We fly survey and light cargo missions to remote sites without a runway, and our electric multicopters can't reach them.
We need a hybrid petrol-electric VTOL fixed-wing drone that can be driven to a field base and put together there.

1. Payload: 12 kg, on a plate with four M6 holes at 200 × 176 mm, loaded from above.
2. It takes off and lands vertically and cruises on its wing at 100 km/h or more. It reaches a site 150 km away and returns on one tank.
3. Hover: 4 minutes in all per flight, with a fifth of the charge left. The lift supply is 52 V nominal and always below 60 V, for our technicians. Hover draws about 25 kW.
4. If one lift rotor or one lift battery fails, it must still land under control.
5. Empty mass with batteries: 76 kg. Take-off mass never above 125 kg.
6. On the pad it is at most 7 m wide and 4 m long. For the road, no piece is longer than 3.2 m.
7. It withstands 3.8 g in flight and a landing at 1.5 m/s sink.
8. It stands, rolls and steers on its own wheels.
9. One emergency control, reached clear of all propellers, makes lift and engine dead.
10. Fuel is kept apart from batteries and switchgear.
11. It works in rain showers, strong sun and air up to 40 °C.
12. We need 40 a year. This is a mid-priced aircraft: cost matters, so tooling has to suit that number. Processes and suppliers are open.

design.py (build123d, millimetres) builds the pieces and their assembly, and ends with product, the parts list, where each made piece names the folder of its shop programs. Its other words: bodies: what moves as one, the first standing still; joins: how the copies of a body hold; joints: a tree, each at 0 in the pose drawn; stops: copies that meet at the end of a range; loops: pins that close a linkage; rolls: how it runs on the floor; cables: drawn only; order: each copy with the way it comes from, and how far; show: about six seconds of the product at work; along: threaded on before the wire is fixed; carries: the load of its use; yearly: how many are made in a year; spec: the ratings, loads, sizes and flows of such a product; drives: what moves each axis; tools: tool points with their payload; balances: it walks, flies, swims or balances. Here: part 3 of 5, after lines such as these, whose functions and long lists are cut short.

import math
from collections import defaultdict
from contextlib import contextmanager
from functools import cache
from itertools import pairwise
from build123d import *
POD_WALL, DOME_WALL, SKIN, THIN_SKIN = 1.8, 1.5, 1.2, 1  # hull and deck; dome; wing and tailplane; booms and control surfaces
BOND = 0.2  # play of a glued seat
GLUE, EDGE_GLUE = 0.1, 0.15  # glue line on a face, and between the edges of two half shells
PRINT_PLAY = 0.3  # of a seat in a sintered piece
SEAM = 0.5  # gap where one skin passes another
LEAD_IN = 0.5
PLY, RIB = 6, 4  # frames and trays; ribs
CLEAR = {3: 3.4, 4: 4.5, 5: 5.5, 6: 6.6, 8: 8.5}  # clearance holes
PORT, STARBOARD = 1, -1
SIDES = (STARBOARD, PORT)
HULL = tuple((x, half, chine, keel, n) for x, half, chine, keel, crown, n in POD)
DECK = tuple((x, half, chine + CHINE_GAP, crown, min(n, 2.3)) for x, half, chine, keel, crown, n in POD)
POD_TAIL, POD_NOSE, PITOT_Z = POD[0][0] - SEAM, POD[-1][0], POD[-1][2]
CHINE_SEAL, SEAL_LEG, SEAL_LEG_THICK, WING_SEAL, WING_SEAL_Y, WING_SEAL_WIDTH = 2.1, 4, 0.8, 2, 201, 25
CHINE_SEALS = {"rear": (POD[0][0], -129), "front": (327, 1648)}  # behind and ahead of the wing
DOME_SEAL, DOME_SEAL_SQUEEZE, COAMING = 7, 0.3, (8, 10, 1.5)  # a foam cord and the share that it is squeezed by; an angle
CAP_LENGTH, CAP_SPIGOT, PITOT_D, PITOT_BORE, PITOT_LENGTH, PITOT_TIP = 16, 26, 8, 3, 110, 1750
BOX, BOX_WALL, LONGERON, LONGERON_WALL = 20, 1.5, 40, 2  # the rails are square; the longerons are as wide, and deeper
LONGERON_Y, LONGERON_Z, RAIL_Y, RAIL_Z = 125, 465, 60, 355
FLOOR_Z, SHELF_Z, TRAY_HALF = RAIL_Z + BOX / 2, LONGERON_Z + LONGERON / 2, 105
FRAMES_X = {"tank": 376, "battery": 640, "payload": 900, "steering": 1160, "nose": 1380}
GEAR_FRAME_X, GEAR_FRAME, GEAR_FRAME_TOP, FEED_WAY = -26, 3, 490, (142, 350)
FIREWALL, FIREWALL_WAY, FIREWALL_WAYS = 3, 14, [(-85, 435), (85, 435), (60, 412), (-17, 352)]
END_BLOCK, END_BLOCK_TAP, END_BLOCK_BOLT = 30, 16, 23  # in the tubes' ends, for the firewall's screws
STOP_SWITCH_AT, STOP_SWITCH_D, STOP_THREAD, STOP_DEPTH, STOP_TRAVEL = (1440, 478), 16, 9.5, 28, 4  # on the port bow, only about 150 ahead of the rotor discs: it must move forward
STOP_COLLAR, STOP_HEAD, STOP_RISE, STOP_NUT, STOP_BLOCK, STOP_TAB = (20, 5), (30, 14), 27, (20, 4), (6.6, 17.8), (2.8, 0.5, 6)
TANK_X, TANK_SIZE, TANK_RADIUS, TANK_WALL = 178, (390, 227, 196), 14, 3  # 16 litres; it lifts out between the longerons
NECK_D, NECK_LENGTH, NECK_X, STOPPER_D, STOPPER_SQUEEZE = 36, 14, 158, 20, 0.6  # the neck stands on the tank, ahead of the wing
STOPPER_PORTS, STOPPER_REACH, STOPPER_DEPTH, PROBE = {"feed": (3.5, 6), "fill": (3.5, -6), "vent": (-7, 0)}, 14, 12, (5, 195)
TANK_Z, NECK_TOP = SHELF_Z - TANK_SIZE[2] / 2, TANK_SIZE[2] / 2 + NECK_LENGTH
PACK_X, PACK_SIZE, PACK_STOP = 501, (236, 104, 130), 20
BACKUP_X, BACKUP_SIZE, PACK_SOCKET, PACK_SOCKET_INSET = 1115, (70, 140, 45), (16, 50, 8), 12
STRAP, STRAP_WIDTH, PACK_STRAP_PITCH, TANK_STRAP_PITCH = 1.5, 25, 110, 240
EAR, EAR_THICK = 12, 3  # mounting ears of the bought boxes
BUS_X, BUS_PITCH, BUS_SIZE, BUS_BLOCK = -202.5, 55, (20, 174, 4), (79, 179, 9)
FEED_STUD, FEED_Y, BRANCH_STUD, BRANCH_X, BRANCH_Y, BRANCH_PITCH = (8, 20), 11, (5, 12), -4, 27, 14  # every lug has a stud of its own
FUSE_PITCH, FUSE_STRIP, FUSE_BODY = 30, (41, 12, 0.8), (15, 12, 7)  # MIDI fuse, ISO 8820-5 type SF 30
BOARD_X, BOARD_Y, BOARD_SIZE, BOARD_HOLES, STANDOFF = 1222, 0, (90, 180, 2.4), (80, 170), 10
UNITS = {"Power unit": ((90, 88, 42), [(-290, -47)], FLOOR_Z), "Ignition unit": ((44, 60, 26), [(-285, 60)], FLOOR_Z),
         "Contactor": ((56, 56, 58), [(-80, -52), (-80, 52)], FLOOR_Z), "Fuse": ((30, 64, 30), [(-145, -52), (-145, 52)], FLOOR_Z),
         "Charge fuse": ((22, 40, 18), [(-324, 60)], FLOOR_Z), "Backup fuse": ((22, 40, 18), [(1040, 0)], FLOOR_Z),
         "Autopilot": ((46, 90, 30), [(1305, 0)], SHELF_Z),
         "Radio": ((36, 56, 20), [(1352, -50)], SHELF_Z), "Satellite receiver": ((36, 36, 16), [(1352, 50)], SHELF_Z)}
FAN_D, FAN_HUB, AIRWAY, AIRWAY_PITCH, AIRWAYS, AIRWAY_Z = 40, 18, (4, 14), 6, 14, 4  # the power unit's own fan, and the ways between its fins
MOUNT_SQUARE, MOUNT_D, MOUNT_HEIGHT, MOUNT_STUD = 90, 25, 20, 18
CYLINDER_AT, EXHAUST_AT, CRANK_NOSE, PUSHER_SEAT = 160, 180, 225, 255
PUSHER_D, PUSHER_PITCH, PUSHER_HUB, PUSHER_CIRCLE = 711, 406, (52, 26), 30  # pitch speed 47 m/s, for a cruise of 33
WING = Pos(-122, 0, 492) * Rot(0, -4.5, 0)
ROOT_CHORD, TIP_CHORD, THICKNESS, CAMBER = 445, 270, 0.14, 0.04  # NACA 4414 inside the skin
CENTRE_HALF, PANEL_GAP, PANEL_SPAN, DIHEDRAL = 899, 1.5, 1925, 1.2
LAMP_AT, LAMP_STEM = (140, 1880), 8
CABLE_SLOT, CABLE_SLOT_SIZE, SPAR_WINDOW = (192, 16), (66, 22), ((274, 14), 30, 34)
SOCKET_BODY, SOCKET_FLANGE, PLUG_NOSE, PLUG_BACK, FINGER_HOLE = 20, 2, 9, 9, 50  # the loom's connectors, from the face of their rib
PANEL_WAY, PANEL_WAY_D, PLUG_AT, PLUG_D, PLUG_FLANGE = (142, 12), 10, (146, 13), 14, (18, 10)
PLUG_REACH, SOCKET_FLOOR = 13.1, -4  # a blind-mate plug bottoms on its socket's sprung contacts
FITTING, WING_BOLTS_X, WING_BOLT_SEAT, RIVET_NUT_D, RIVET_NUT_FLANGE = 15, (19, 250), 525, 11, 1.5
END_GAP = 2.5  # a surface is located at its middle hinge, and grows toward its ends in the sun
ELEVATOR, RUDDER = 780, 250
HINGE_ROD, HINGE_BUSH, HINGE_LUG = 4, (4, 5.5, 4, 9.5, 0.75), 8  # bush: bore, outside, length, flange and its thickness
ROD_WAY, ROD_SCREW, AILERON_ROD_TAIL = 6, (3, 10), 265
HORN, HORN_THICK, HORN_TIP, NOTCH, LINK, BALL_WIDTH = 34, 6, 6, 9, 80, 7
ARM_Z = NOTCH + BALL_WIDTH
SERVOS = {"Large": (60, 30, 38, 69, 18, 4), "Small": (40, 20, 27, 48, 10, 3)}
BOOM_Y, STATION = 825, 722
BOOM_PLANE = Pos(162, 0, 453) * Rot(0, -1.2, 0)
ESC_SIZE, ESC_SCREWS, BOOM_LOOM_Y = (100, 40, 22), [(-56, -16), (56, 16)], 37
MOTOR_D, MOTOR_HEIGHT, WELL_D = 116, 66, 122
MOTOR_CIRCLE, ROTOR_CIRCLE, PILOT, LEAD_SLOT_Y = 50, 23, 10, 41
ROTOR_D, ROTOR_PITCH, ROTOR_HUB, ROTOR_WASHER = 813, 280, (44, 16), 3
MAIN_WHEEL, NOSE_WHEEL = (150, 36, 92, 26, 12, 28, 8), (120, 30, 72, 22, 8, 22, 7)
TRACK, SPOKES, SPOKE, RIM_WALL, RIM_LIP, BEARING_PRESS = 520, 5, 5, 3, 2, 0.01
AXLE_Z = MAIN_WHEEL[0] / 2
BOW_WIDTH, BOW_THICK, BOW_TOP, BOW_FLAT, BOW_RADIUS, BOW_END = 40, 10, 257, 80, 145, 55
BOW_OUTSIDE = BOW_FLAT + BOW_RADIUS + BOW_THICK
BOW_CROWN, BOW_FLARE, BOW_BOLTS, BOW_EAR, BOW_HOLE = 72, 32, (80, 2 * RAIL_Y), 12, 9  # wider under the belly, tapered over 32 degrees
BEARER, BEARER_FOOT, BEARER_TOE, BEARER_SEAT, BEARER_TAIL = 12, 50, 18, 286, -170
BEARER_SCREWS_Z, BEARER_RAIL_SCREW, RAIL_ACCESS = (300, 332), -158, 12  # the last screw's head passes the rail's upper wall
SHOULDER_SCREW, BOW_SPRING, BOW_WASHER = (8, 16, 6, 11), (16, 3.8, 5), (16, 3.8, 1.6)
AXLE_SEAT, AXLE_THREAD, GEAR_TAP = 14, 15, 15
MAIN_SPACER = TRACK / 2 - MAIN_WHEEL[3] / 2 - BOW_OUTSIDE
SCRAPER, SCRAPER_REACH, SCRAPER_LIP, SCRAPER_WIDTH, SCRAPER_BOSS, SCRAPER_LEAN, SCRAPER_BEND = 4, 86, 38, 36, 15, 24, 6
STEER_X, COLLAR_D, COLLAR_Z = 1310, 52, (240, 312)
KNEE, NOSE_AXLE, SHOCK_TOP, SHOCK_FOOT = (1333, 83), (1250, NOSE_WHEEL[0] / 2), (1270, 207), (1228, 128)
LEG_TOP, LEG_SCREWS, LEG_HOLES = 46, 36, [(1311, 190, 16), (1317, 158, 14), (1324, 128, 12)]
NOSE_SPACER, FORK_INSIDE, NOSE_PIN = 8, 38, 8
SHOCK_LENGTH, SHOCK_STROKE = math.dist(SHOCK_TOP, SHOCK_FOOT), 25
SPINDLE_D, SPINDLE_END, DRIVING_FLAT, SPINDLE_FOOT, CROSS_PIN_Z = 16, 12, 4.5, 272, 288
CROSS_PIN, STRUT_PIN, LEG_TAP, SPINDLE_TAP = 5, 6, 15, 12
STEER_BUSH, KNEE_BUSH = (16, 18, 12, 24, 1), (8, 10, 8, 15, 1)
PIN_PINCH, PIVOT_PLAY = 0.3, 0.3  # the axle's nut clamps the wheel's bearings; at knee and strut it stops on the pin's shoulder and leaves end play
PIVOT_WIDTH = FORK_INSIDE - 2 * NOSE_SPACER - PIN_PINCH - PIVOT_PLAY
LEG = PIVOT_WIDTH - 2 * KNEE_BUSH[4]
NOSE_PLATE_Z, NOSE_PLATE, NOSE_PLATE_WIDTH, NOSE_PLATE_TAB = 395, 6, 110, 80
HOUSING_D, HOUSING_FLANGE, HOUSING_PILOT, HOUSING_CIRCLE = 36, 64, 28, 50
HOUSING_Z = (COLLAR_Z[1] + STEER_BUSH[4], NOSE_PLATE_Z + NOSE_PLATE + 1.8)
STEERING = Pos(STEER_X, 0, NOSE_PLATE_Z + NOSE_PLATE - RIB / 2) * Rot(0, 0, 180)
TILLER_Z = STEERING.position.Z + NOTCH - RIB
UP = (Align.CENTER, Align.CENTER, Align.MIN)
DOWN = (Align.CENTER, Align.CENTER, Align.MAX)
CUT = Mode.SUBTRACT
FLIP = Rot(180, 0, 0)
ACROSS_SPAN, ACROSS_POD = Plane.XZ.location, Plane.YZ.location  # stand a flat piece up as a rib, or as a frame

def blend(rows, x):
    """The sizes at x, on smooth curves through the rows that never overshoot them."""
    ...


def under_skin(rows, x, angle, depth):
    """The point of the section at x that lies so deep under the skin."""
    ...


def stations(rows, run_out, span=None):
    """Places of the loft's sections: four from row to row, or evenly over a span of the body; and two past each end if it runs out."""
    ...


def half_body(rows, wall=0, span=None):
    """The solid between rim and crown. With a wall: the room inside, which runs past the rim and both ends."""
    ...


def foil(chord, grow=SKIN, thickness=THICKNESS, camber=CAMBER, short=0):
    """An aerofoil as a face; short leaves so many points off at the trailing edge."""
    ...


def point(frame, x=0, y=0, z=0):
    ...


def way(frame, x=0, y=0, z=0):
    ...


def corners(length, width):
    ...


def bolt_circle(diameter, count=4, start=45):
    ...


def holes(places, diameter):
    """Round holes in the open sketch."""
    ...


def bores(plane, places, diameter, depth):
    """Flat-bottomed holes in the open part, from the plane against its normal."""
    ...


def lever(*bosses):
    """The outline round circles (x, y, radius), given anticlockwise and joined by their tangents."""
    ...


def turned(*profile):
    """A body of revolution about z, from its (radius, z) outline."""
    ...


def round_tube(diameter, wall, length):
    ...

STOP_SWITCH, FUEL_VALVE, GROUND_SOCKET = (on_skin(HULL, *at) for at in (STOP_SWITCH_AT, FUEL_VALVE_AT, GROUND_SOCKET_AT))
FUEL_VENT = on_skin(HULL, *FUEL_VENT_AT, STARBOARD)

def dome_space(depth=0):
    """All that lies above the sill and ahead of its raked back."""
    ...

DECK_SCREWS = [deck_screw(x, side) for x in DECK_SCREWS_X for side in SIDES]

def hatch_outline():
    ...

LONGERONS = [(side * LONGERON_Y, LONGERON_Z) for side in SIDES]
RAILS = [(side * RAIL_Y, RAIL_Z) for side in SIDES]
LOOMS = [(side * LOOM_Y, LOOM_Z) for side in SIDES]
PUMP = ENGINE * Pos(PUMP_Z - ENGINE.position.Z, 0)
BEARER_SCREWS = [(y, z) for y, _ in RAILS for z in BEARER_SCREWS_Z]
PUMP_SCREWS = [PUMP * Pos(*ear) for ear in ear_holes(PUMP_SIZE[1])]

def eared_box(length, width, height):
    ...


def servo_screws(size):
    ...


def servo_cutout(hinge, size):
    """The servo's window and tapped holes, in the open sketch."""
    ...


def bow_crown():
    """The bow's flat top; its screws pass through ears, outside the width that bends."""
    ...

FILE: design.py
def make_gear_bow():
    """A leaf spring whose width follows its bending moment, free to bend between the bearers: 71 N/mm a wheel."""
    centre, middle = Pos(0, BOW_FLAT, BOW_TOP - BOW_THICK - BOW_RADIUS), BOW_RADIUS + BOW_THICK / 2

    def section_at(angle):
        return Plane(centre * Rot(-angle, 0, 0) * Pos(0, 0, middle) * ACROSS_SPAN)

    with BuildPart() as bow:
        for k in range(7):
            with BuildSketch(section_at(BOW_FLARE * k / 6)):
                Rectangle(BOW_CROWN + (BOW_WIDTH - BOW_CROWN) * k / 6, BOW_THICK)
        loft()
        with BuildSketch(section_at(BOW_FLARE)):
            Rectangle(BOW_WIDTH, BOW_THICK)
        revolve(axis=Axis(centre.position, (-1, 0, 0)), revolution_arc=90 - BOW_FLARE)
        with BuildSketch(section_at(90)):
            Rectangle(BOW_WIDTH, BOW_THICK)
        extrude(amount=BOW_END - centre.position.Z)
        mirror(about=Plane.XZ)
        with BuildSketch(Plane.XY.offset(BOW_TOP)):
            add(bow_crown())
            holes(corners(*BOW_BOLTS), BOW_HOLE)
        extrude(amount=-BOW_THICK)
        bores(Plane.XZ.offset(BOW_OUTSIDE), [(0, AXLE_Z)], AXLE_SEAT, 2 * BOW_OUTSIDE)
    return bow.part


BEARER_TOP = RAIL_Z - BOX / 2
# The bearer's tapped holes, in the aircraft's x and z: each mouth, and the way into the metal
BEARER_TAPS = [*[((end * BOW_BOLTS[0] / 2, BOW_TOP), (0, 1)) for end in (-1, 1)], *[((GEAR_FRAME_X, z), (-1, 0)) for z in BEARER_SCREWS_Z],
               ((BEARER_RAIL_SCREW, BEARER_TOP), (0, -1))]


def make_gear_bearer():
    """The bow rocks under its foot, the gear frame stands on its seat, and its tail leads the wheel's drag into the rail"""
    heel, front = BOW_TOP + BEARER_TOE, GEAR_FRAME_X - GEAR_TAP - 5
    with BuildPart() as bearer:
        with BuildSketch():
            Polygon((-BEARER_FOOT, BOW_TOP), (BEARER_FOOT, BOW_TOP), (BEARER_FOOT, heel), (0, BEARER_SEAT), (GEAR_FRAME_X, BEARER_SEAT),
                    (GEAR_FRAME_X, BEARER_TOP), (BEARER_TAIL, BEARER_TOP), (BEARER_TAIL, BEARER_TOP - BEARER_TOE), (-BEARER_FOOT, heel), align=None)
            add(lever((front - 19, BEARER_TOP - BEARER - 19, 18), (front - 80, BEARER_TOP - BEARER - 6, 6)), mode=CUT)
        extrude(amount=BEARER / 2, both=True)
        for mouth, inward in BEARER_TAPS:
            bores(Plane(Vector(mouth), z_dir=-Vector(inward)), [(0, 0)], 6, GEAR_TAP)
    return bearer.part


AXLE_STACK = 2 * MAIN_SPACER + MAIN_WHEEL[3]
AXLE_SHOULDER = AXLE_STACK + SCRAPER - 0.3


def make_main_axle():
    """Pressed into the bow from inside; z runs outboard from the bow's outer face. A flat for the scraper, and M8 at its end."""
    seat, journal, tip = AXLE_SEAT / 2 + 0.02, MAIN_WHEEL[4] / 2, AXLE_SHOULDER + AXLE_THREAD
    with BuildPart() as axle:
        add(turned((0, -BOW_THICK - 3), (10, -BOW_THICK - 3), (10, -BOW_THICK), (seat, -BOW_THICK), (seat, -1.5), (journal, -LEAD_IN),
                   (journal, AXLE_SHOULDER - 0.3), (journal - 0.3, AXLE_SHOULDER), (4, AXLE_SHOULDER), (4, tip - 0.8), (3.2, tip), (0, tip)))
        cut_flat(AXLE_STACK - 0.3)
    return axle.part


def cut_flat(z):
    """A driving flat on the open shaft, from that height to its end."""
    with Locations((0, DRIVING_FLAT + 5, z)):
        Box(20, 10, 10, align=UP, mode=CUT)


def flatted_hole(diameter):
    """The seat for a shaft with a driving flat, in the open sketch."""
    holes([(0, 0)], diameter + GLUE)
    with Locations((0, DRIVING_FLAT + GLUE / 2 + 1)):
        Rectangle(diameter, 2)


def make_main_spacer():
    return round_tube(16, 1.9, MAIN_SPACER)


def make_main_sleeve():
    return round_tube(16, 1.9, MAIN_WHEEL[3] - 2 * MAIN_WHEEL[6])


def hub_blank(wheel):
    _, _, rim, width, _, seat, depth = wheel
    seat -= BEARING_PRESS
    half = [(seat / 2 - 1.5, width / 2 - depth), (seat / 2, width / 2 - depth), (seat / 2, width / 2 - LEAD_IN), (seat / 2 + LEAD_IN, width / 2),
            (rim / 2 + RIM_LIP, width / 2), (rim / 2 + RIM_LIP, width / 2 - RIM_LIP), (rim / 2, width / 2 - RIM_LIP)]
    return turned(*half, *[(r, -z) for r, z in half[::-1]])


def spoke_windows(wheel):
    with BuildSketch() as gaps:
        Circle(wheel[2] / 2 - RIM_WALL)
        Circle(wheel[5] / 2 + RIM_WALL, mode=CUT)
        with PolarLocations(wheel[2] / 4, SPOKES, start_angle=90):
            Rectangle(wheel[2] / 2, SPOKE, mode=CUT)
        fillet(gaps.vertices(), 4.5)
    return gaps.sketch


def wheel_hub(wheel):
    with BuildPart() as hub:
        add(hub_blank(wheel))
        extrude(spoke_windows(wheel), amount=wheel[3], both=True, mode=CUT)
    return hub.part


def make_main_hub():
    return wheel_hub(MAIN_WHEEL)


def make_nose_hub():
    return wheel_hub(NOSE_WHEEL)


def make_tyre_scraper():
    """Reaches over the tread from the axle's end and knocks stones off it; one thrown straight back can still reach the pusher."""
    with BuildPart() as scraper:
        with BuildSketch(Plane.YZ) as side:
            top, tail = SCRAPER_REACH, -SCRAPER_WIDTH / 2
            Polygon((tail, 0), (top, 0), (top, -SCRAPER_LIP), (top + SCRAPER, -SCRAPER_LIP), (top + SCRAPER, SCRAPER), (tail, SCRAPER), align=None)
            fillet(side.vertices().sort_by_distance((top, 0))[0], SCRAPER_BEND)
            fillet(side.vertices().sort_by_distance((top + SCRAPER, SCRAPER))[0], SCRAPER_BEND + SCRAPER)
        extrude(amount=SCRAPER_WIDTH / 2, both=True)
        extrude(scraper_outline(2 * SCRAPER_REACH), amount=2 * SCRAPER_LIP, both=True, mode=Mode.INTERSECT)
    return scraper.part


def scraper_outline(length):
    half = SCRAPER_WIDTH / 2
    with BuildSketch() as outline:
        Polygon((SCRAPER_BOSS, 0), (half, 45), (half, length), (-half, length), (-half, 45), (-SCRAPER_BOSS, 0), align=None)
        Circle(SCRAPER_BOSS)
        flatted_hole(MAIN_WHEEL[4])
    return outline.sketch


# ---------------------------------------------------------------- nose gear
def make_nose_plate():
    """Carries the steering housing and its servo; own x runs aft from the spindle."""
    front, back = STEER_X - FRAMES_X["nose"], STEER_X - FRAMES_X["steering"] - PLY
    with BuildPart() as plate:
        with BuildSketch():
            with Locations(((front + back) / 2, 0)):
                RectangleRounded(back - front, NOSE_PLATE_WIDTH, 3)
                Rectangle(back - front + 2 * PLY, NOSE_PLATE_TAB)
            holes([(0, 0)], HOUSING_PILOT + BOND)
            holes(bolt_circle(HOUSING_CIRCLE), CLEAR[4])
            servo_cutout(Pos(), "Large")
            holes([(LINK, -HORN)], 10)  # for the pushrod's screw and its key
        extrude(amount=NOSE_PLATE)
    return plate.part


def make_steering_housing():
    """The origin lies on the flange's upper face."""
    bore, (low, high) = STEER_BUSH[1] / 2, (z - NOSE_PLATE_Z for z in HOUSING_Z)
    with BuildPart() as housing:
        add(turned((bore, low), (HOUSING_D / 2 - 1, low), (HOUSING_D / 2, low + 1), (HOUSING_D / 2, -8), (HOUSING_FLANGE / 2, -8), (HOUSING_FLANGE / 2, 0),
                   (HOUSING_PILOT / 2, 0), (HOUSING_PILOT / 2, high - LEAD_IN), (HOUSING_PILOT / 2 - LEAD_IN, high), (bore, high)))
        bores(Plane.XY, bolt_circle(HOUSING_CIRCLE), 4, 8)
    return housing.part


SPINDLE_LENGTH, SPINDLE_STUB = TILLER_Z - SPINDLE_FOOT, RIB - 0.3


def make_steering_spindle():
    radius, top = SPINDLE_D / 2 - 0.015, SPINDLE_LENGTH + SPINDLE_STUB
    with BuildPart() as spindle:
        add(turned((0, 0), (radius - LEAD_IN, 0), (radius, LEAD_IN), (radius, SPINDLE_LENGTH - LEAD_IN), (radius - LEAD_IN, SPINDLE_LENGTH),
                   (SPINDLE_END / 2, SPINDLE_LENGTH), (SPINDLE_END / 2, top), (0, top)))
        cut_flat(SPINDLE_LENGTH)
        bores(Plane.XY.offset(top), [(0, 0)], 5, SPINDLE_TAP)
        bores(Plane.XZ.offset(SPINDLE_D), [(0, CROSS_PIN_Z - SPINDLE_FOOT)], CROSS_PIN, 2 * SPINDLE_D)
    return spindle.part


def make_tiller():
    with BuildPart() as tiller:
        with BuildSketch():
            add(lever((0, 0, 12), (0, -HORN, HORN_TIP)))
            flatted_hole(SPINDLE_END)
            holes([(0, -HORN)], 4)
        extrude(amount=RIB)
    return tiller.part


COLLAR_HEIGHT, COLLAR_SEAT = COLLAR_Z[1] - COLLAR_Z[0], 48
COLLAR_SCREWS = [(side * LEG_SCREWS / 2, 0) for side in SIDES]


def make_nose_collar():
    top = Plane.XY.offset(COLLAR_HEIGHT)
    with BuildPart() as collar:
        Cylinder(COLLAR_D / 2, COLLAR_HEIGHT, align=UP)
        chamfer(collar.edges().filter_by(GeomType.CIRCLE), 1)
        bores(top, [(0, 0)], SPINDLE_D, COLLAR_HEIGHT)
        bores(top, COLLAR_SCREWS, CLEAR[5], COLLAR_HEIGHT)
        bores(top, COLLAR_SCREWS, 10, COLLAR_HEIGHT - COLLAR_SEAT)
        bores(Plane.XZ.offset(COLLAR_D / 2), [(0, CROSS_PIN_Z - COLLAR_Z[0])], CROSS_PIN, COLLAR_D)
    return collar.part


def make_nose_leg():
    """Sketched in the aircraft's x and z."""
    top = COLLAR_Z[0]
    with BuildPart() as leg:
        with BuildSketch() as outline:
            add(lever((*KNEE, 13), (STEER_X, SHOCK_TOP[1], LEG_TOP / 2)))
            with Locations((STEER_X, top)):
                Rectangle(LEG_TOP, top - SHOCK_TOP[1], align=(Align.CENTER, Align.MAX))
            add(lever((*SHOCK_TOP, 8), (STEER_X, SHOCK_TOP[1], 12)))
            fillet(outline.vertices().filter_by(lambda v: abs(v.X - STEER_X + LEG_TOP / 2) < 5 and 5 < abs(v.Y - SHOCK_TOP[1]) < 15), 6)
            holes([KNEE], KNEE_BUSH[1])
            holes([SHOCK_TOP], STRUT_PIN)
            for x, z, diameter in LEG_HOLES:
                holes([(x, z)], diameter)
        extrude(amount=LEG / 2, both=True)
        bores(Plane.ZX.offset(top), [(0, STEER_X + x) for x, _ in COLLAR_SCREWS], 5, LEG_TAP)
    return leg.part


def make_fork_plate():
    """Sketched in the aircraft's x and z."""
    with BuildPart() as plate:
        with BuildSketch():
            add(lever((*KNEE, 11), (*SHOCK_FOOT, 9), (*NOSE_AXLE, 11)))
            holes([KNEE, SHOCK_FOOT, NOSE_AXLE], NOSE_PIN)
        extrude(amount=RIB / 2, both=True)
    return plate.part


PIN_GRIP, PIN_THREAD, PIN_HEAD, PIN_CHAMFER = FORK_INSIDE + 2 * RIB - PIN_PINCH, 12, (13, 4, 10), 0.3


def make_nose_pin():
    """Axle, knee pin and lower shock pin alike; z runs from under the head to the M6 end. A spanner holds it by the head's flats."""
    radius, tip, (head, height, flats) = NOSE_PIN / 2 - 0.005, PIN_GRIP + PIN_THREAD, PIN_HEAD
    with BuildPart() as pin:
        add(turned((0, -height), (head / 2, -height), (head / 2, 0), (radius, 0), (radius, PIN_GRIP - PIN_CHAMFER), (radius - PIN_CHAMFER, PIN_GRIP),
                   (3, PIN_GRIP), (3, tip - 0.7), (2.3, tip), (0, tip)))
        Box(2 * head, flats, 4 * tip, mode=Mode.INTERSECT)
    return pin.part


def make_nose_spacer():
    return round_tube(12, 1.9, NOSE_SPACER)


# ---------------------------------------------------------------- bought: drives
def make_motor_stator():
    """Base, bearing tube and wound teeth of a lift motor; z runs from its mounting face."""
    with BuildPart() as stator:
        add(turned((7.6, 0), (MOTOR_D / 2 - 6, 0), (MOTOR_D / 2 - 1, 6), (MOTOR_D / 2 - 1, 9), (18, 9), (18, 50), (7.6, 50)))
        with BuildSketch(Plane.XY.offset(16)):
            Circle(36)
            with PolarLocations(42, 18):
                Rectangle(18, 9)
            Circle(17, mode=CUT)
        extrude(amount=26)
        bores(Plane(FLIP), bolt_circle(MOTOR_CIRCLE), 5, 8)
    return stator.part


def make_motor_bell():
    rim, top = MOTOR_D / 2, MOTOR_HEIGHT
    with BuildPart() as bell:
        add(turned((0, 1), (7.55, 1), (7.55, 50.05), (14, 50.05), (14, 55), (rim - 16, 55), (rim - 5, 47), (rim - 5, 10), (rim, 10), (rim, 50), (rim - 14, 60),
                   (20, 60), (18, top), (PILOT / 2, top), (PILOT / 2, top + 10), (0, top + 10)))
        bores(Plane.XY.offset(top), bolt_circle(66, 8), 16, 14)
        bores(Plane.XY.offset(top), bolt_circle(ROTOR_CIRCLE), 4, 9)
    return bell.part


BLADE_PLAN = [(0.035, 0.3), (0.12, 0.62), (0.25, 0.96), (0.38, 1), (0.55, 0.86), (0.72, 0.66), (0.88, 0.44), (1, 0.16)]  # radius and chord, as shares


def propeller(diameter, pitch, chord, hub, circle, count, screw):
    """Two blades on a hub that stands on z = 0; a negative pitch makes it left-handed."""
    with BuildPart() as blade:
        for radius, width in BLADE_PLAN:
            angle = math.degrees(math.atan(pitch / (math.pi * diameter * max(radius, 0.3)))) * min(radius / 0.2, 1)
            with BuildSketch(Plane.YZ.offset(radius * diameter / 2)):
                with Locations((0, hub[1] / 2)):
                    half, thick = width * chord / 2, 0.8 + 4.5 * (1 - radius) ** 2
                    lens = Wire([Edge.make_three_point_arc((-s * half, 0), (0, s * thick), (s * half, 0)) for s in (-1, 1)])
                    add(Face(lens), rotation=angle)
        loft()
    with BuildPart() as prop:
        Cylinder(hub[0] / 2, hub[1], align=UP, rotation=(0, 0, 90))
        with PolarLocations(0, 2):
            add(blade.part)
        bores(Plane.XY.offset(hub[1]), [(0, 0)], PILOT + 0.05, hub[1])
        bores(Plane.XY.offset(hub[1]), bolt_circle(circle, count), screw + 0.2, hub[1])
    return prop.part


def make_lift_rotor(hand):
    return propeller(ROTOR_D, hand * ROTOR_PITCH, 72, ROTOR_HUB, ROTOR_CIRCLE, 4, 4)


def make_pusher():
    return propeller(PUSHER_D, -PUSHER_PITCH, 58, PUSHER_HUB, PUSHER_CIRCLE, 6, 5)


def make_engine():
    """Boxer twin with starter-generator, throttle body and silencers; z runs aft from the firewall, x up."""
    studs = corners(MOUNT_SQUARE, MOUNT_SQUARE)
    with BuildPart() as engine:
        add(turned((0, MOUNT_HEIGHT), (30, MOUNT_HEIGHT), (30, 48), (46, 48), (46, 90), (28, 95), (28, 115), (38, 122), (38, 195), (22, 210), (22, CRANK_NOSE), (0, CRANK_NOSE)))
        with BuildSketch(Plane.XY.offset(MOUNT_HEIGHT)):
            for x, y in studs:
                add(lever((0, 0, 16), (x, y, 9)))
            holes(studs, 6)
        extrude(amount=MOUNT_STUD + 2)
        for side in SIDES:
            with Locations(Pos(0, 0, CYLINDER_AT + 8 * side) * Rot(-90 * side, 0, 0)):
                Cylinder(26, 135, align=UP)
                Cylinder(8, 160, align=UP)  # spark plug
                with Locations(*[(0, 0, z) for z in range(62, 135, 8)]):
                    Box(74, 74, 2.5)
            with Locations((-58, side * 72, EXHAUST_AT - 15)):
                Box(36, 90, 60)  # silencer
                Box(70, 20, 24, align=(Align.MIN, Align.CENTER, Align.CENTER))
            with Locations(Pos(-70, side * 48, EXHAUST_AT) * Rot(0, -90, 0)):
                Cylinder(10, 46, align=UP)
                Cylinder(8.5, 46, align=UP, mode=CUT)
        with Locations(Pos(0, 0, 128) * Rot(0, -90, 0)):
            Cylinder(12, 98, align=UP)  # throttle body
        bores(Plane.XY.offset(CRANK_NOSE), [(0, 0)], 20.1, 90)
    return engine.part


def make_crankshaft():
    with BuildPart() as crank:
        add(turned((0, CRANK_NOSE - 88), (10, CRANK_NOSE - 88), (10, CRANK_NOSE + 0.1), (18, CRANK_NOSE + 0.1), (24, PUSHER_SEAT - 16), (24, PUSHER_SEAT),
                   (PILOT / 2, PUSHER_SEAT), (PILOT / 2, PUSHER_SEAT + 18), (0, PUSHER_SEAT + 18)))
        bores(Plane.XY.offset(PUSHER_SEAT), bolt_circle(PUSHER_CIRCLE, 6), 5, 14)
    return crank.part


def make_engine_mount():
    top = MOUNT_HEIGHT + MOUNT_STUD
    return turned((0, -MOUNT_STUD), (3, -MOUNT_STUD), (3, 0), (MOUNT_D / 2, 0), (MOUNT_D / 2, MOUNT_HEIGHT), (3, MOUNT_HEIGHT), (3, top), (0, top))


def make_servo_case(size):
    """z is the output's axis, from the underside of the ears."""
    length, width, depth, along, across, screw = SERVOS[size]
    with BuildPart() as case:
        with BuildSketch(Plane((length / 4, 0, -depth))):
            RectangleRounded(length, width, 2)
        extrude(amount=depth + 10)
        with BuildSketch(Plane((length / 4, 0, 0))):
            RectangleRounded(along + 2 * screw, width, 2)
            holes(corners(along, across), CLEAR[screw])
        extrude(amount=EAR_THICK)
        bores(Plane.XY.offset(10), [(0, 0)], 8.1, 14)
    return case.part


def make_servo_output():
    """The splined output shaft with its clamped aluminium arm."""
    low = ARM_Z - RIB / 2
    with BuildPart() as output:
        add(turned((0, -3.5), (4, -3.5), (4, 10.1), (6.5, 10.1), (6.5, low), (0, low)))
        with BuildSketch(Plane.XY.offset(low)):
            add(lever((0, 0, 6.5), (0, -HORN, 4.5)))
            holes([(0, -HORN)], 4)
        extrude(amount=RIB)
    return output.part


ROD_END_REACH, ROD_END_BALL = 24, 9.5


def make_rod_end():
    """The ball's bore lies along z, the shank along x."""
    with BuildPart() as end:
        Cylinder(7, 5)
        with BuildSketch(Plane.YZ.offset(5.5)):
            Circle(3.2)
        extrude(amount=ROD_END_REACH - 5.5)
        bores(Plane.YZ.offset(ROD_END_REACH), [(0, 0)], 4, 12)
        Sphere(ROD_END_BALL / 2 + 0.03, mode=CUT)
    return end.part


def make_rod_end_ball():
    with BuildPart() as ball:
        Sphere(ROD_END_BALL / 2)
        Box(ROD_END_BALL + 1, ROD_END_BALL + 1, BALL_WIDTH, mode=Mode.INTERSECT)
        Cylinder(2.02, BALL_WIDTH, mode=CUT)
    return ball.part


# ---------------------------------------------------------------- bought: landing gear
def make_tyre(wheel):
    diameter, width, rim, rim_width, *_ = wheel
    bead, lip = rim_width / 2 - RIM_LIP, rim / 2 + RIM_LIP + BOND
    shoulder = diameter / 2 - width / 2
    with BuildPart() as tyre:
        with BuildSketch(Plane.XZ):
            with BuildLine():
                wall = [(shoulder, width / 2), (lip, rim_width / 2 + 1), (lip, bead), (rim / 2, bead)]
                Polyline(*wall, *[(r, -z) for r, z in wall[::-1]])
                ThreePointArc((shoulder, -width / 2), (diameter / 2, 0), wall[0])
            make_face()
        revolve(axis=Axis.Z)
    return tyre.part


def bearing_land(wheel):
    return wheel[4] + 0.32 * (wheel[5] - wheel[4])


def make_inner_ring(wheel):
    return round_tube(bearing_land(wheel), (bearing_land(wheel) - wheel[4]) / 2, wheel[6])

def make_outer_ring(wheel):
    """With the balls and seals, which lie a little below the rings' faces."""
    inside, outside, width = bearing_land(wheel) / 2 + 0.03, wheel[5] / 2, wheel[6]
    land = outside - 2
    return turned((inside, 0.3), (land, 0.3), (land, 0), (outside, 0), (outside, width), (land, width), (land, width - 0.3), (inside, width - 0.3))


def make_bush(bore, outside, length, flange, thick):
    """The flange lies on z = 0, the sleeve below it."""
    return turned((bore / 2 + 0.02, thick - length), (outside / 2, thick - length), (outside / 2, 0), (flange / 2, 0), (flange / 2, thick), (bore / 2 + 0.02, thick))


SHOCK_PISTON = 42


def make_shock_body():
    """z runs from the upper pin toward the lower, y along the pins."""
    with BuildPart() as body:
        with BuildSketch(Plane.XZ):
            add(lever((0, 0, 6.5), (0, 9, 6.5)))
            holes([(0, 0)], 6.06)
        extrude(amount=15, both=True)
        Box(20, LEG + 0.3, 22, mode=CUT)
        with Locations((0, 0, 12)):
            Cylinder(7.5, 42, align=UP)
        bores(Plane.XY.offset(SHOCK_PISTON + 4), [(0, 0)], 11.1, SHOCK_STROKE + 4)
        bores(Plane.XY.offset(54), [(0, 0)], 6.06, 10)
    return body.part


def make_shock_rod():
    with BuildPart() as rod:
        add(turned((0, SHOCK_PISTON), (5.5, SHOCK_PISTON), (5.5, SHOCK_PISTON + 4), (3, SHOCK_PISTON + 4), (3, SHOCK_LENGTH - 5), (0, SHOCK_LENGTH - 5)))
        with BuildSketch(Plane.XZ):
            with Locations((0, SHOCK_LENGTH)):
                Circle(7)
                Circle(NOSE_PIN / 2 + 0.03, mode=CUT)
        extrude(amount=PIVOT_WIDTH / 2, both=True)
    return rod.part


# ---------------------------------------------------------------- bought: electrics and fuel system
def make_controller():
    length, width, height = ESC_SIZE
    with BuildPart() as controller:
        Box(length, width, height, align=UP)
        with Locations((0, 0, height)):
            with GridLocations(6, 1, 15, 1):  # the fins stand upright in the boom
                Box(4, width, 14, mode=CUT)
        with BuildSketch():
            RectangleRounded(length + 22, width, 3)
            holes(ESC_SCREWS, CLEAR[3])
        extrude(amount=EAR_THICK)
    return controller.part


def cased_unit(length, width, height):
    """A case with two mounting ears; its keyed socket or its terminals lie in a collar on top."""
    with BuildPart() as unit:
        add(eared_box(length, width, height))
        with BuildSketch(Plane.XY.offset(height)):
            RectangleRounded(20, width - 6, 3)
            RectangleRounded(17, width - 9, 1.5, mode=CUT)
        extrude(amount=4)
    return unit.part


def make_unit(name):
    return cased_unit(*UNITS[name][0])


def make_power_unit():
    """Its fan draws air through the hole in the tray and blows it out to both sides, between the fins in its base."""
    (_, width, _), (gap, height) = UNITS["Power unit"][0], AIRWAY
    with BuildPart() as unit:
        add(make_unit("Power unit"))
        with Locations((0, 0, AIRWAY_Z)):
            with GridLocations(AIRWAY_PITCH, 1, AIRWAYS, 1):
                Box(gap, width, height, align=UP, mode=CUT)
            Box((AIRWAYS - 1) * AIRWAY_PITCH, FAN_D / 2, height, align=UP, mode=CUT)  # a duct from the fan to all the ways
        Cylinder(FAN_D / 2, AIRWAY_Z + height, align=UP, mode=CUT)
        Cylinder(FAN_HUB / 2, AIRWAY_Z + height, align=UP)  # without its blades
    return unit.part


def make_branch_fuse():
    with BuildPart() as fuse:
        with BuildSketch():
            RectangleRounded(*FUSE_STRIP[:2], 2)
            holes([(end * FUSE_PITCH / 2, 0) for end in (-1, 1)], CLEAR[BRANCH_STUD[0]])
        extrude(amount=FUSE_STRIP[2])
        Box(*FUSE_BODY)
    return fuse.part


def make_pack(size):
    with BuildPart() as pack:
        Box(*size, align=UP)
        fillet(pack.edges().filter_by(Axis.X), 4)
        with Locations((size[0] / 2 - PACK_SOCKET_INSET, 0, size[2])):
            Box(*PACK_SOCKET, align=UP)  # anti-spark socket, at the end toward the hatch
    return pack.part


def strap(*bosses):
    """A webbing strap drawn tight round the corners (y, z, radius)."""
    with BuildPart() as band:
        with BuildSketch(Plane.YZ):
            add(lever(*[(y, z, r + STRAP) for y, z, r in bosses]))
            add(lever(*bosses), mode=CUT)
        extrude(amount=STRAP_WIDTH / 2, both=True)
    return band.part


def both_sides(port):
    return [*port, *[(-y, z, r) for y, z, r in port[::-1]]]


def floor_strap(half, height):
    """Round the rails, the floor and a pack of that half width and height."""
    edge = [(TRAY_HALF, FLOOR_Z, 0.05), *[(TRAY_HALF, FLOOR_Z + PLY, 0.05)] * (half < TRAY_HALF)]
    return strap(*both_sides([(RAIL_Y + BOX / 2, RAIL_Z - BOX / 2, 0.05), *edge, (half - 4, FLOOR_Z + PLY + height - 4, 4.02)]))


def make_pack_strap():
    return floor_strap(TRAY_HALF, PACK_SIZE[2])


def make_backup_strap():
    return floor_strap(BACKUP_SIZE[1] / 2, BACKUP_SIZE[2])


def make_tank_strap():
    """Slings the tank from both longerons and passes over it."""
    y, drop = TANK_SIZE[1] / 2 - TANK_RADIUS, TANK_SIZE[2] / 2 - TANK_RADIUS
    return strap(*both_sides([(y, TANK_Z - drop, TANK_RADIUS + 0.05), *[(LONGERON_Y + BOX / 2, z, 0.05) for z in (SHELF_Z - LONGERON, SHELF_Z)]]))


def make_tank_stopper():
    """Its screw swells a rubber sleeve, 4 thick, into the neck's hole and to a bead behind it; z runs up out of the neck.
    The vent opens above the fuel; the level probe hangs down to the floor."""
    sleeve = STOPPER_D / 2 + STOPPER_SQUEEZE
    with BuildPart() as stopper:
        add(turned((0, -STOPPER_DEPTH), (STOPPER_D / 2 - 1, -STOPPER_DEPTH), (sleeve + 0.8, -TANK_WALL - 2), (sleeve, -TANK_WALL - SEAM), (sleeve, 0),
                   (13, 0), (13, 4), (0, 4)))
        Cylinder(PROBE[0] / 2, PROBE[1], align=DOWN)
        with Locations(*STOPPER_PORTS.values()):
            Cylinder(4.5, STOPPER_REACH, align=UP)
        bores(Plane.XY.offset(STOPPER_REACH), STOPPER_PORTS.values(), 3, STOPPER_REACH + STOPPER_DEPTH)
    return stopper.part


def make_stop_body():
    """The collar seats on the hull at z = 0."""
    with BuildPart() as body:
        Cylinder(STOP_COLLAR[0] / 2, STOP_COLLAR[1], align=UP)
        fillet(body.edges().group_by(Axis.Z)[-1], 1.2)
        Cylinder(STOP_SWITCH_D / 2, STOP_THREAD, align=DOWN)
        bores(Plane.XY.offset(STOP_COLLAR[1]), [(0, 0)], 0.82 * STOP_SWITCH_D + 0.3, STOP_TRAVEL + 1)
    return body.part


def make_stop_head():
    diameter, height = STOP_HEAD
    with BuildPart() as head:
        with Locations((0, 0, STOP_RISE)):
            Cylinder(diameter / 2, height, align=DOWN)
        fillet(head.edges().group_by(Axis.Z)[-1], height / 2)
        fillet(head.edges().group_by(Axis.Z)[0], 1.5)
        with Locations((0, 0, STOP_COLLAR[1] - 0.8)):
            Cylinder(0.41 * STOP_SWITCH_D, STOP_RISE - STOP_COLLAR[1] - 2, align=UP)
        with BuildSketch(Plane.XY.offset(STOP_RISE)):  # arrows that show the way to turn
            for angle, start in zip((0, 120, 240), bolt_circle(0.38 * diameter, 3, 0)):
                SlotArc(CenterArc((0, 0), 0.19 * diameter, angle, 60), 0.035 * diameter)
                with Locations(start):
                    RegularPolygon(0.07 * diameter, 3, rotation=angle + 30)
        extrude(amount=-0.7, mode=CUT)
    return head.part


def make_stop_nut():
    diameter, height = STOP_NUT
    with BuildPart() as nut:
        with BuildSketch(Plane.XY.offset(-POD_WALL)):
            Circle(diameter / 2)
            holes(bolt_circle(diameter, 12, 0), diameter / 10)
            holes([(0, 0)], STOP_SWITCH_D)
        extrude(amount=-height)
    return nut.part


STOP_TABS = [[(k * STOP_BLOCK[0], end * (STOP_BLOCK[1] / 2 - 0.8 * STOP_TAB[0])) for end in (-1, 1)] for k in (-1, 0, 1)]  # of its three contacts


def make_stop_contacts():
    with BuildPart() as contacts:
        with BuildSketch(Plane.XY.offset(-STOP_THREAD)):
            RectangleRounded(STOP_COLLAR[0], STOP_COLLAR[0], 2)
        extrude(amount=-6)
        with Locations(*[(tabs[0][0], 0, -STOP_DEPTH) for tabs in STOP_TABS]):
            Box(STOP_BLOCK[0] - 0.3, STOP_BLOCK[1], STOP_DEPTH - STOP_THREAD, align=UP)
        with Locations(*[(x, y, -STOP_DEPTH) for tabs in STOP_TABS for x, y in tabs]):
            Box(*STOP_TAB, align=DOWN)
    return contacts.part


def panel_fitting(thread, length, head, height):
    """A part that is put through a wall from outside: its head stands on z = 0."""
    return turned((0, -length), (thread / 2, -length), (thread / 2, 0), (head / 2, 0), (head / 2, 2), (head / 3, 3), (head / 3 - 0.5, height), (0, height))


def make_grommet(hole, wall):
    neck = hole / 2
    bore, lip = neck - 1.3, neck + 1.5
    return turned((bore, -2), (lip, -2), (lip, 0), (neck, 0), (neck, wall), (lip, wall), (lip, wall + 2), (bore, wall + 2))


def make_edge_trim():
    """Round the cable slot of a metal rib."""
    length, width = CABLE_SLOT_SIZE
    with BuildPart() as trim:
        with BuildSketch():
            RectangleRounded(length, width, 4)
        extrude(amount=RIB / 2, both=True)
        with BuildSketch(Plane.XY.offset(RIB / 2), Plane.XY.offset(-RIB / 2 - 1.5)):
            RectangleRounded(length + 3, width + 3, 5.5)
        extrude(amount=1.5)
        with BuildSketch():
            RectangleRounded(length - 2.6, width - 2.6, 2.7)
        extrude(amount=RIB, both=True, mode=CUT)
    return trim.part


def make_blanking_grommet():
    neck, groove = FINGER_HOLE / 2, SKIN + SEAM
    return turned((0, 0), (neck - 2, 0), (neck - 2, -groove - 1.5), (neck + 1, -groove - 1.5), (neck + 1, -groove), (neck, -groove), (neck, 0),
                  (neck + 3, 0), (neck + 1, 1.2), (0, 1.2))


def connector_body(*steps):
    """Rounded blocks (so much inside a rib's cable slot, from z, to z), one on the other."""
    with BuildPart() as body:
        for inset, low, high in steps:
            with BuildSketch(Plane.XY.offset(low)):
                RectangleRounded(*[size - 2 * inset for size in CABLE_SLOT_SIZE], 4 - inset)
            extrude(amount=high - low)
    return body.part


def make_loom_socket():
    """Its flange lies on the rib at z = 0; z points to the plug."""
    with BuildPart() as socket:
        add(connector_body((GLUE, -SOCKET_BODY, 0), (-2, 0, SOCKET_FLANGE)))
        add(connector_body((2, -PLUG_NOSE - SEAM, SOCKET_FLANGE)), mode=CUT)
    return socket.part


def make_loom_plug():
    return connector_body((2.05, -PLUG_NOSE, SOCKET_FLANGE), (0, SOCKET_FLANGE, PLUG_BACK))


def make_lamp():
    with BuildPart() as lamp:
        with BuildSketch():
            SlotOverall(26, 14)
        extrude(amount=8)
        fillet(lamp.edges().group_by(Axis.Z)[-1], 5)
        Cylinder(LAMP_STEM / 2, 4, align=DOWN)
    return lamp.part


def make_blind_socket():
    """z runs toward the plug from the flange's seat."""
    flange, back = PLUG_FLANGE
    return turned((0, -back), (flange / 2, -back), (flange / 2, 0), (PLUG_D / 2, 0), (PLUG_D / 2, RIB), (5.3, RIB), (5.3, SOCKET_FLOOR), (0, SOCKET_FLOOR))


def make_blind_plug():
    """z runs toward the socket from the flange's seat."""
    flange, back = PLUG_FLANGE
    return turned((0, -back), (flange / 2, -back), (flange / 2, 0), (PLUG_D / 2, 0), (PLUG_D / 2, RIB), (4.5, RIB), (4.5, PLUG_REACH - 1),
                  (3.5, PLUG_REACH), (0, PLUG_REACH))


# ---------------------------------------------------------------- bought: seals, cut from the roll and drawn as they lie
def make_chine_seal(span, side):
    """A channel over the hull's rim, on which the deck is drawn down."""
    start, end = CHINE_SEALS[span]
    outside, inside = -GLUE, POD_WALL + GLUE
    corners_ = [(outside, 0), (outside, SEAL_LEG), (outside - SEAL_LEG_THICK, SEAL_LEG), (outside - SEAL_LEG_THICK, -CHINE_SEAL),
                (inside + SEAL_LEG_THICK, -CHINE_SEAL), (inside + SEAL_LEG_THICK, SEAL_LEG), (inside, SEAL_LEG), (inside, 0)]  # depth under the skin, drop from the rim
    with BuildPart() as seal:
        for x in [start, *[x for x in stations(HULL, False) if start + 5 < x < end - 5], end]:
            _, rim, keel, _ = blend(HULL, x)
            points = [under_skin(HULL, x, math.degrees(drop / (rim - keel)), depth) for depth, drop in corners_]
            with BuildSketch(Plane.YZ.offset(x)):
                Polygon(*[(side * p.Y, rim - drop) for p, (_, drop) in zip(points, corners_)][::side], align=None)
        loft()
    return seal.part


def make_wing_seal():
    """Foam tape round the wing, where it passes the pod's side."""
    with BuildPart() as tape:
        with BuildSketch():
            add(foil(ROOT_CHORD, SKIN + WING_SEAL))
            add(foil(ROOT_CHORD, SKIN), mode=CUT)
        extrude(amount=WING_SEAL_WIDTH / 2, both=True)
    return tape.part


def make_dome_seal():
    """A ring of foam cord round the edge of the sill and over its back, squeezed between the sill and the dome's wall."""
    reach = DOME_SEAL * (1 - DOME_SEAL_SQUEEZE) / 2
    room = half_body(DECK, DOME_WALL + reach) & dome_space(-reach)
    path = room.faces().filter_by(GeomType.BSPLINE).sort_by(Axis.Z)[-1].outer_wire()
    with BuildPart() as cord:
        with BuildSketch(Plane(path @ 0, z_dir=path % 0)):
            Circle(DOME_SEAL / 2)
        sweep(path=path)
    return cord.part


def make_coaming():
    """An angle round the hatch that keeps water on the sill out of the pod."""
    foot, height, wall = COAMING
    with BuildPart() as coaming:
        for width, rise in ((foot, wall), (wall, height)):
            extrude(offset(hatch_outline(), width, mode=Mode.PRIVATE), amount=rise)
        extrude(hatch_outline(), amount=height, mode=CUT)
    return coaming.part


# ---------------------------------------------------------------- bought: fasteners
BUTTON_HEAD = {3: (5.7, 1.65, 2), 4: (7.6, 2.2, 2.5), 5: (9.5, 2.75, 3), 6: (10.5, 3.3, 4), 8: (14, 4.4, 5)}  # ISO 7380
CAP_HEAD = {4: (7, 4, 3), 5: (8.5, 5, 4), 6: (10, 6, 5), 8: (13, 8, 6)}  # ISO 4762
LOCK_NUT = {4: (7, 3.2, 5), 5: (8, 4.7, 6.2), 6: (10, 5.2, 7), 8: (13, 6.8, 9.2)}  # near ISO 7040
HEX_HEAD = {5: (8, 3.5), 8: (13, 5.3)}  # ISO 4017


def socket_screw(d, length, head, crown):
    diameter, height, key = head
    with BuildPart() as screw:
        add(turned((0, -length), (d / 2 - 0.4, -length), (d / 2, 0.4 - length), (d / 2, 0), (diameter / 2, 0), *crown, (0, height)))
        with BuildSketch(Plane.XY.offset(height)):
            RegularPolygon(key / 2, 6, major_radius=False)
        extrude(amount=-0.6 * height, mode=CUT)
    return screw.part


def make_button_screw(d, length):
    diameter, height, _ = BUTTON_HEAD[d]
    return socket_screw(d, length, BUTTON_HEAD[d], [(diameter / 2, 0.15 * height), (0.41 * diameter, 0.6 * height), (0.23 * diameter, height)])


def make_cap_screw(d, length):
    diameter, height, _ = CAP_HEAD[d]
    return socket_screw(d, length, CAP_HEAD[d], [(diameter / 2, 0.9 * height), (0.45 * diameter, height)])


def make_shoulder_screw():
    shoulder, grip, d, length = SHOULDER_SCREW
    with BuildPart() as screw:
        add(socket_screw(d, grip + length, (13, 5.5, 4), [(6.5, 5), (6, 5.5)]))
        Cylinder(shoulder / 2, grip, align=DOWN)
    return screw.part


def make_hex_screw(d, length):
    flats, height = HEX_HEAD[d]
    with BuildPart() as screw:
        with BuildSketch():
            RegularPolygon(flats / 2, 6, major_radius=False)
        extrude(amount=height)
        add(turned((0, -length), (d / 2 - 0.4, -length), (d / 2, 0.4 - length), (d / 2, 0), (0, 0)))
    return screw.part


def make_tapping_screw(length):
    return turned((0, -length), (0.3, -length), (1.45, 2.3 - length), (1.45, 0), (2.75, 0), (2.75, 1.4), (1.8, 2.4), (0, 2.4))


def hexagon(d, flats, height):
    with BuildPart() as nut:
        with BuildSketch():
            RegularPolygon(flats / 2, 6, major_radius=False)
            Circle(d / 2, mode=CUT)
        extrude(amount=height)
    return nut.part


def make_lock_nut(d):
    flats, body, height = LOCK_NUT[d]
    with BuildPart() as nut:
        add(hexagon(d, flats, body))
        add(turned((d / 2, body), (0.47 * flats, body), (0.4 * flats, height), (d / 2, height)))
    return nut.part


def make_terminal_nut(d):
    """With its captive spring washer, drawn pressed flat."""
    with BuildPart() as nut:
        add(hexagon(d, HEX_HEAD[d][0], d + 1))
        add(round_tube(2.2 * d, 0.6 * d, d / 4))
    return nut.part


def make_insert(d, length):
    return turned((d / 2, -length), (d / 2 + 0.5, -length), (d / 2 + 0.5, 0), (d / 2, 0))


def make_rivet_nut():
    return turned((4, -14), (5.5, -14), (5.5, 0), (7.5, 0), (7.5, RIVET_NUT_FLANGE), (4, RIVET_NUT_FLANGE))


def make_tray_insert(d, hole):
    """The flange lies under the tray, so that the screw draws it home."""
    flange = hole / 2 + 2.2
    return turned((d / 2, BOND - PLY), (hole / 2, BOND - PLY), (hole / 2, 0), (flange, 0), (flange, 1), (d / 2, 1))


def make_pin(d, length):
    return turned((0, 0), (d / 2 - 0.4, 0), (d / 2, math.copysign(0.6, length)), (d / 2, length), (0, length))


def make_spring_pin(d, length):
    with BuildPart() as pin:
        add(make_pin(d, length))
        Cylinder(0.3 * d, length, align=UP, mode=CUT)
        Box(0.12 * d, d, length, align=(Align.CENTER, Align.MAX, Align.MIN), mode=CUT)
    return pin.part


def make_set_screw(d, length):
    with BuildPart() as screw:
        add(turned((0, -length), (d / 2 - 0.35, -length), (d / 2, 0.35 - length), (d / 2, 0), (0, 0)))
        with BuildSketch():
            RegularPolygon(d / 4, 6, major_radius=False)
        extrude(amount=-2, mode=CUT)
    return screw.part


# ---------------------------------------------------------------- putting it together
# Screws in tapped metal are set with medium thread locker; through-bolts have nylon-insert nuts.
PLACES, BODIES = defaultdict(list), defaultdict(list)
ORDER, JOINS, JOINTS, STOPS, LOOPS, DRIVES, CABLES = [], [], [], [], [], [], []
FRAME = "airframe"
NAMES = {PORT: "port", STARBOARD: "starboard"}
FORE, AFT, ABOVE, BELOW = Vector(1, 0, 0), Vector(-1, 0, 0), Vector(0, 0, 1), Vector(0, 0, -1)


def place(piece, where, body):
    PLACES[piece].append(where)
    BODIES[body].append(f"{piece}-{len(PLACES[piece])}")
    return BODIES[body][-1]


def fit(piece, places, come=None, travel=40, body=FRAME):
    """Puts in copies of a piece, each from the side it comes from (its own +z if none is given); gives their names."""
    names, steps = [], defaultdict(list)
    for where in places if isinstance(places, list) else [places]:
        names.append(place(piece, where, body))
        steps[tuple(round(v, 5) for v in (way(where, z=1) if come is None else come))].append(names[-1])
    ORDER.extend({"put": copies, "from": direction, "travel": travel} for direction, copies in steps.items())
    return names


def fit_unit(parts, where, come=None, travel=60):
    """Puts in the parts (piece, body) of one bought unit together."""
    names = [place(piece, where, body) for piece, body in parts]
    ORDER.append({"put": names, "from": way(where, z=1) if come is None else come, "travel": travel})
    return names


@contextmanager
def built_aside(name, come, travel):
    start = len(ORDER)
    yield
    ORDER[start:] = [{"group": name, "steps": ORDER[start:]}, {"put": [f"@{name}"], "from": come, "travel": travel}]


def join(these, those, how="glue"):
    JOINS.extend([a, b, how] for a in these for b in those)


def pair(these, those, how):
    JOINS.extend([a, b, how] for a, b in zip(these, those))


def spread(frame, places, z=0, turn=Pos()):
    return [frame * Pos(x, y, z) * turn for x, y in places]


def hinge(name, on, frame, limits=None):
    JOINTS.append({"name": name, "type": "hinge", "on": on, "moves": name, "at": frame.position, "axis": way(frame, z=1)})
    if limits:
        JOINTS[-1]["range"] = limits


def boom_frame(side):
    return BOOM_PLANE * Pos(0, side * BOOM_Y, 0)


def panel_frame(side):
    return WING * Pos(0, side * (CENTRE_HALF + PANEL_GAP), 0) * Rot(side * DIHEDRAL, 0, 0)


def rib_at(frame, y):
    return frame * Pos(0, y, 0) * ACROSS_SPAN


def along_span(frame, x, side):
    return frame * Pos(x, 0, 0) * Rot(0, 0, 90 * side) * Rot(90, 0, 0)


def fit_servo(name, frame, size, screw, limits, angle=0, speed=200, come=None):
    """The servo of one axis. Its arm and the horn form a parallelogram, so the axis gets the servo's own torque."""
    where, output = frame * Pos(LINK, 0, RIB / 2), f"{name} servo"
    servo = fit_unit([(f"{size} servo", FRAME), (f"{size} servo output", output)], where, come)
    PLACES[f"{size} servo output"][-1] = where * Rot(0, 0, angle)
    fit(screw, spread(frame, servo_screws(size), RIB / 2 + EAR_THICK), travel=20)
    hinge(name, FRAME, frame, limits)
    hinge(output, FRAME, where)
    rated, peak = {"Large": (5, 10), "Small": (4, 6)}[size]
    DRIVES.append({"joint": name, "by": servo, "rated": rated, "peak": peak, "speed": speed})


def fit_pushrod(name, frame, angle=0):
    output, rod = f"{name} servo", f"{name} pushrod"
    at_horn = frame * Pos(point(Rot(0, 0, angle), 0, -HORN, NOTCH + BALL_WIDTH / 2))
    at_arm = at_horn * Pos(LINK, 0) * Rot(0, 0, 180)
    with built_aside(rod, way(frame, y=-1), 25):
        fit("Pushrod", at_horn * Pos(LINK / 2 + 25, 0) * Rot(0, 90, 0), body=rod)
        for where, body in ((at_horn, name), (at_arm, output)):
            fit("Jam nut", where * Pos(ROD_END_REACH, 0) * Rot(0, 90, 0), way(where, x=-1), 20, rod)
            fit_unit([("Rod end", rod), ("Rod end ball", body)], where, way(where, x=-1), 20)
    fit("Button M4x12", at_horn * Pos(0, 0, BALL_WIDTH / 2), travel=20, body=name)
    fit("Button M4x12", at_arm * FLIP * Pos(0, 0, BALL_WIDTH / 2), travel=20, body=output)
    hinge(rod, output, at_arm)  # both ends are ball joints that work as hinges
    LOOPS.append({"between": [rod, name], "at": at_horn.position, "axis": way(frame, z=1)})


def hinge_bushes(frame, length):
    """Places of a surface's three bushes, their flanges toward it."""
    end = length / 2 + END_GAP
    return [frame * Pos(0, 0, -end), frame * Pos(0, 0, RIB / 2), frame * FLIP * Pos(0, 0, -end)]


def close_skins(lower, upper, inside):
    """Two half shells are bonded to what lies inside them, and to each other along their edges."""
    join(lower + upper, inside)
    join(lower, upper)


def fit_surface(name, kind, frame, length, rod_from, angle=0):
    turned_frame, end = frame * Rot(0, 0, angle), length / 2 - RIB / 2
    horn = turned_frame * Pos(0, 0, NOTCH - HORN_THICK / 2)
    with built_aside(name, way(frame, x=-1), 150):
        lower = fit(f"{kind} skin", turned_frame * FLIP, body=name)
        stations_z = [-end, end, -RIB - PRINT_PLAY, *([-length / 4, length / 4] if length > RUDDER else [])]
        ribs = fit("Surface rib", [turned_frame * Pos(0, 0, z) for z in stations_z], way(turned_frame, y=1), body=name)
        ribs += fit("Horn", horn, way(turned_frame, y=1), 70, name)
        close_skins(lower, fit(f"{kind} skin", turned_frame, way(turned_frame, y=1), body=name), ribs)
    fit(f"{kind} rod", Plane(frame.position, way(frame, x=1), rod_from).location, rod_from, 2 * length, name)
    fit("Set screw", horn * Pos(0, HINGE_ROD / 2 + ROD_SCREW[1]) * Rot(-90, 0, 0), travel=20, body=name)


def fit_hatch(piece, frame, seats):
    fit(piece, frame, way(frame, z=-1))
    fit("Tapping screw", [frame * seat for seat in seats], travel=20)


def fit_hatch_lugs(frame, seats, skin):
    """The first two reach over one edge of the opening, the others over the opposite one."""
    places = [frame * seat * Pos(0, 0, -SKIN - GLUE / 2) * Rot(0, 0, 180 * (k < 2)) for k, seat in enumerate(seats)]
    join(fit("Hatch lug", places, way(frame, z=1)), skin)


def strap_down(piece, places_x, held):
    join(fit(piece, [Pos(x, 0, 0) for x in places_x]), held, "tie")
    ORDER[-1] = {"put": ORDER[-1]["put"], "in_place": "tied"}


def fit_through_hull(piece, nut, seat, sag):
    """The nut's corners bear on the hull's curve, so much short of its middle."""
    fit(piece, seat)
    fit(nut, seat * Pos(0, 0, -POD_WALL - sag) * FLIP, travel=22)


def fit_stop_button():
    button = fit_unit([("Stop button body", FRAME), ("Stop button head", "stop button")], STOP_SWITCH)
    fit("Stop button nut", STOP_SWITCH * Pos(0, 0, -0.35), way(STOP_SWITCH, z=-1), 20)  # its rim bears on the hull's curve
    fit("Stop button contacts", STOP_SWITCH, way(STOP_SWITCH, z=-1), 20)
    JOINTS.append({"name": "stop button", "type": "slide", "on": FRAME, "moves": "stop button", "at": STOP_SWITCH.position,
                   "axis": way(STOP_SWITCH, z=-1), "range": [0, STOP_TRAVEL], "holds_by": button})


def build_pod():
    def across(x):
        return Pos(x, 0, 0) * ACROSS_POD

    frames = fit("Tank frame", across(FRAMES_X["tank"]))
    longerons = fit("Longeron", spread(across(POD_TAIL), LONGERONS), travel=800)
    rails = fit("Front rail", spread(across(FRAMES_X["tank"]), RAILS))
    for name in ("battery", "payload", "steering"):
        frames += fit(f"{name.title()} frame", across(FRAMES_X[name]), travel=900)
    join(rails, frames)
    plate = fit("Nose plate", STEERING * Pos(0, 0, RIB / 2 - NOSE_PLATE), FORE, 300)
    frames += fit("Nose frame", across(FRAMES_X["nose"]))
    join(plate, frames[-2:])
    for longeron, (y, _) in zip(longerons, LONGERONS):
        join(fit("Rivet nut", [Pos(x, y, SHELF_Z) for x in WING_BOLTS_X]), [longeron], "crimp")
    frames += fit("Gear frame", across(GEAR_FRAME_X), AFT, 400)
    join(longerons, frames)
    join(fit("Loom grommet", spread(across(GEAR_FRAME_X), LOOMS), AFT), frames[-1:], "snap")
    join(fit("Grommet", across(GEAR_FRAME_X) * Pos(*FEED_WAY), AFT), frames[-1:], "snap")
    rear_rails = fit("Rear rail", spread(across(POD_TAIL), RAILS), AFT)
    join(rear_rails, frames[-1:])
    fit("Gear bearer", [rib_at(Pos(), y) for y, _ in RAILS], BELOW, 100)
    fit("Button M6x12", spread(across(GEAR_FRAME_X), BEARER_SCREWS, GEAR_FRAME))
    fit("Button M6x12", [Pos(BEARER_RAIL_SCREW, y, BEARER_TOP + BOX_WALL) for y, _ in RAILS])
    for piece, places, tubes in (("Longeron block", LONGERONS, longerons), ("Rail block", RAILS, rear_rails)):
        pair(fit(piece, spread(across(POD_TAIL), places), AFT), tubes, "glue")
        bolts = [Pos(POD_TAIL + END_BLOCK_BOLT, y, z) * Rot(-90 * side, 0, 0) for side, (y, z) in zip(SIDES, places)]
        fit("Button M4x30", [bolt * Pos(0, 0, BOX / 2) for bolt in bolts])
        fit("Lock nut M4", [bolt * FLIP * Pos(0, 0, BOX / 2) for bolt in bolts], travel=20)
    with built_aside("tank", ABOVE, 250):
        tank = fit("Tank", Pos(TANK_X, 0, TANK_Z))
        join(fit("Tank stopper", STOPPER, travel=PROBE[1] + 20), tank, "press")  # it goes in slack and is swelled by its own screw
    strap_down("Tank strap", [TANK_X + end * TANK_STRAP_PITCH / 2 for end in (-1, 1)], tank + longerons)
    wall = across(POD_TAIL - FIREWALL)
    firewall = fit("Firewall", wall, AFT)
    fit("Cap M6x16", spread(wall, LONGERONS + RAILS, 0, FLIP))
    join(fit("Grommet", spread(wall, FIREWALL_WAYS), AFT), firewall, "snap")
    fit("Fuel pump", PUMP)
    fit("Button M4x12", [screw * Pos(0, 0, EAR_THICK) for screw in PUMP_SCREWS], travel=60)
    fit("Lock nut M4", [screw * Pos(0, 0, -FIREWALL) * FLIP for screw in PUMP_SCREWS])
    build_engine()
    build_steering()
    with built_aside("hull", BELOW, 400):
        hull = fit("Hull", Pos())
        fit_through_hull("Fuel vent", "Valve nut", FUEL_VENT, 0.2)
    join(hull, frames)
    fit_stop_button()
    fit_through_hull("Fuel valve", "Valve nut", FUEL_VALVE, 0.06)
    fit_through_hull("Ground socket", "Socket nut", GROUND_SOCKET, 0.15)
    seats = [screw * Pos(0, 0, -POD_WALL - GLUE) for screw in DECK_SCREWS]
    for k, seat in enumerate(seats, 1):
        with built_aside(f"deck tab {k}", way(seat, z=-1), 30):
            tab = fit(f"Deck tab {(k + 1) // 2}", seat)
            join(fit("Insert M4", seat), tab, "press")
        join(tab, hull)
    saddle = fit("Nose saddle", Pos())
    join(saddle, hull)
    cap = fit("Nose cap", Pos(POD_NOSE + GLUE, 0, PITOT_Z) * ACROSS_POD)
    join(cap, saddle + fit("Pitot tube", Pos(PITOT_TIP - PITOT_LENGTH, 0, PITOT_Z) * ACROSS_POD, travel=60))


STOPPER = Pos(TANK_X + NECK_X, 0, TANK_Z + NECK_TOP)
BUS = Pos(BUS_X, 0, FLOOR_Z + PLY + BUS_BLOCK[2])
BOARD = Pos(BOARD_X, BOARD_Y, SHELF_Z + PLY + STANDOFF)
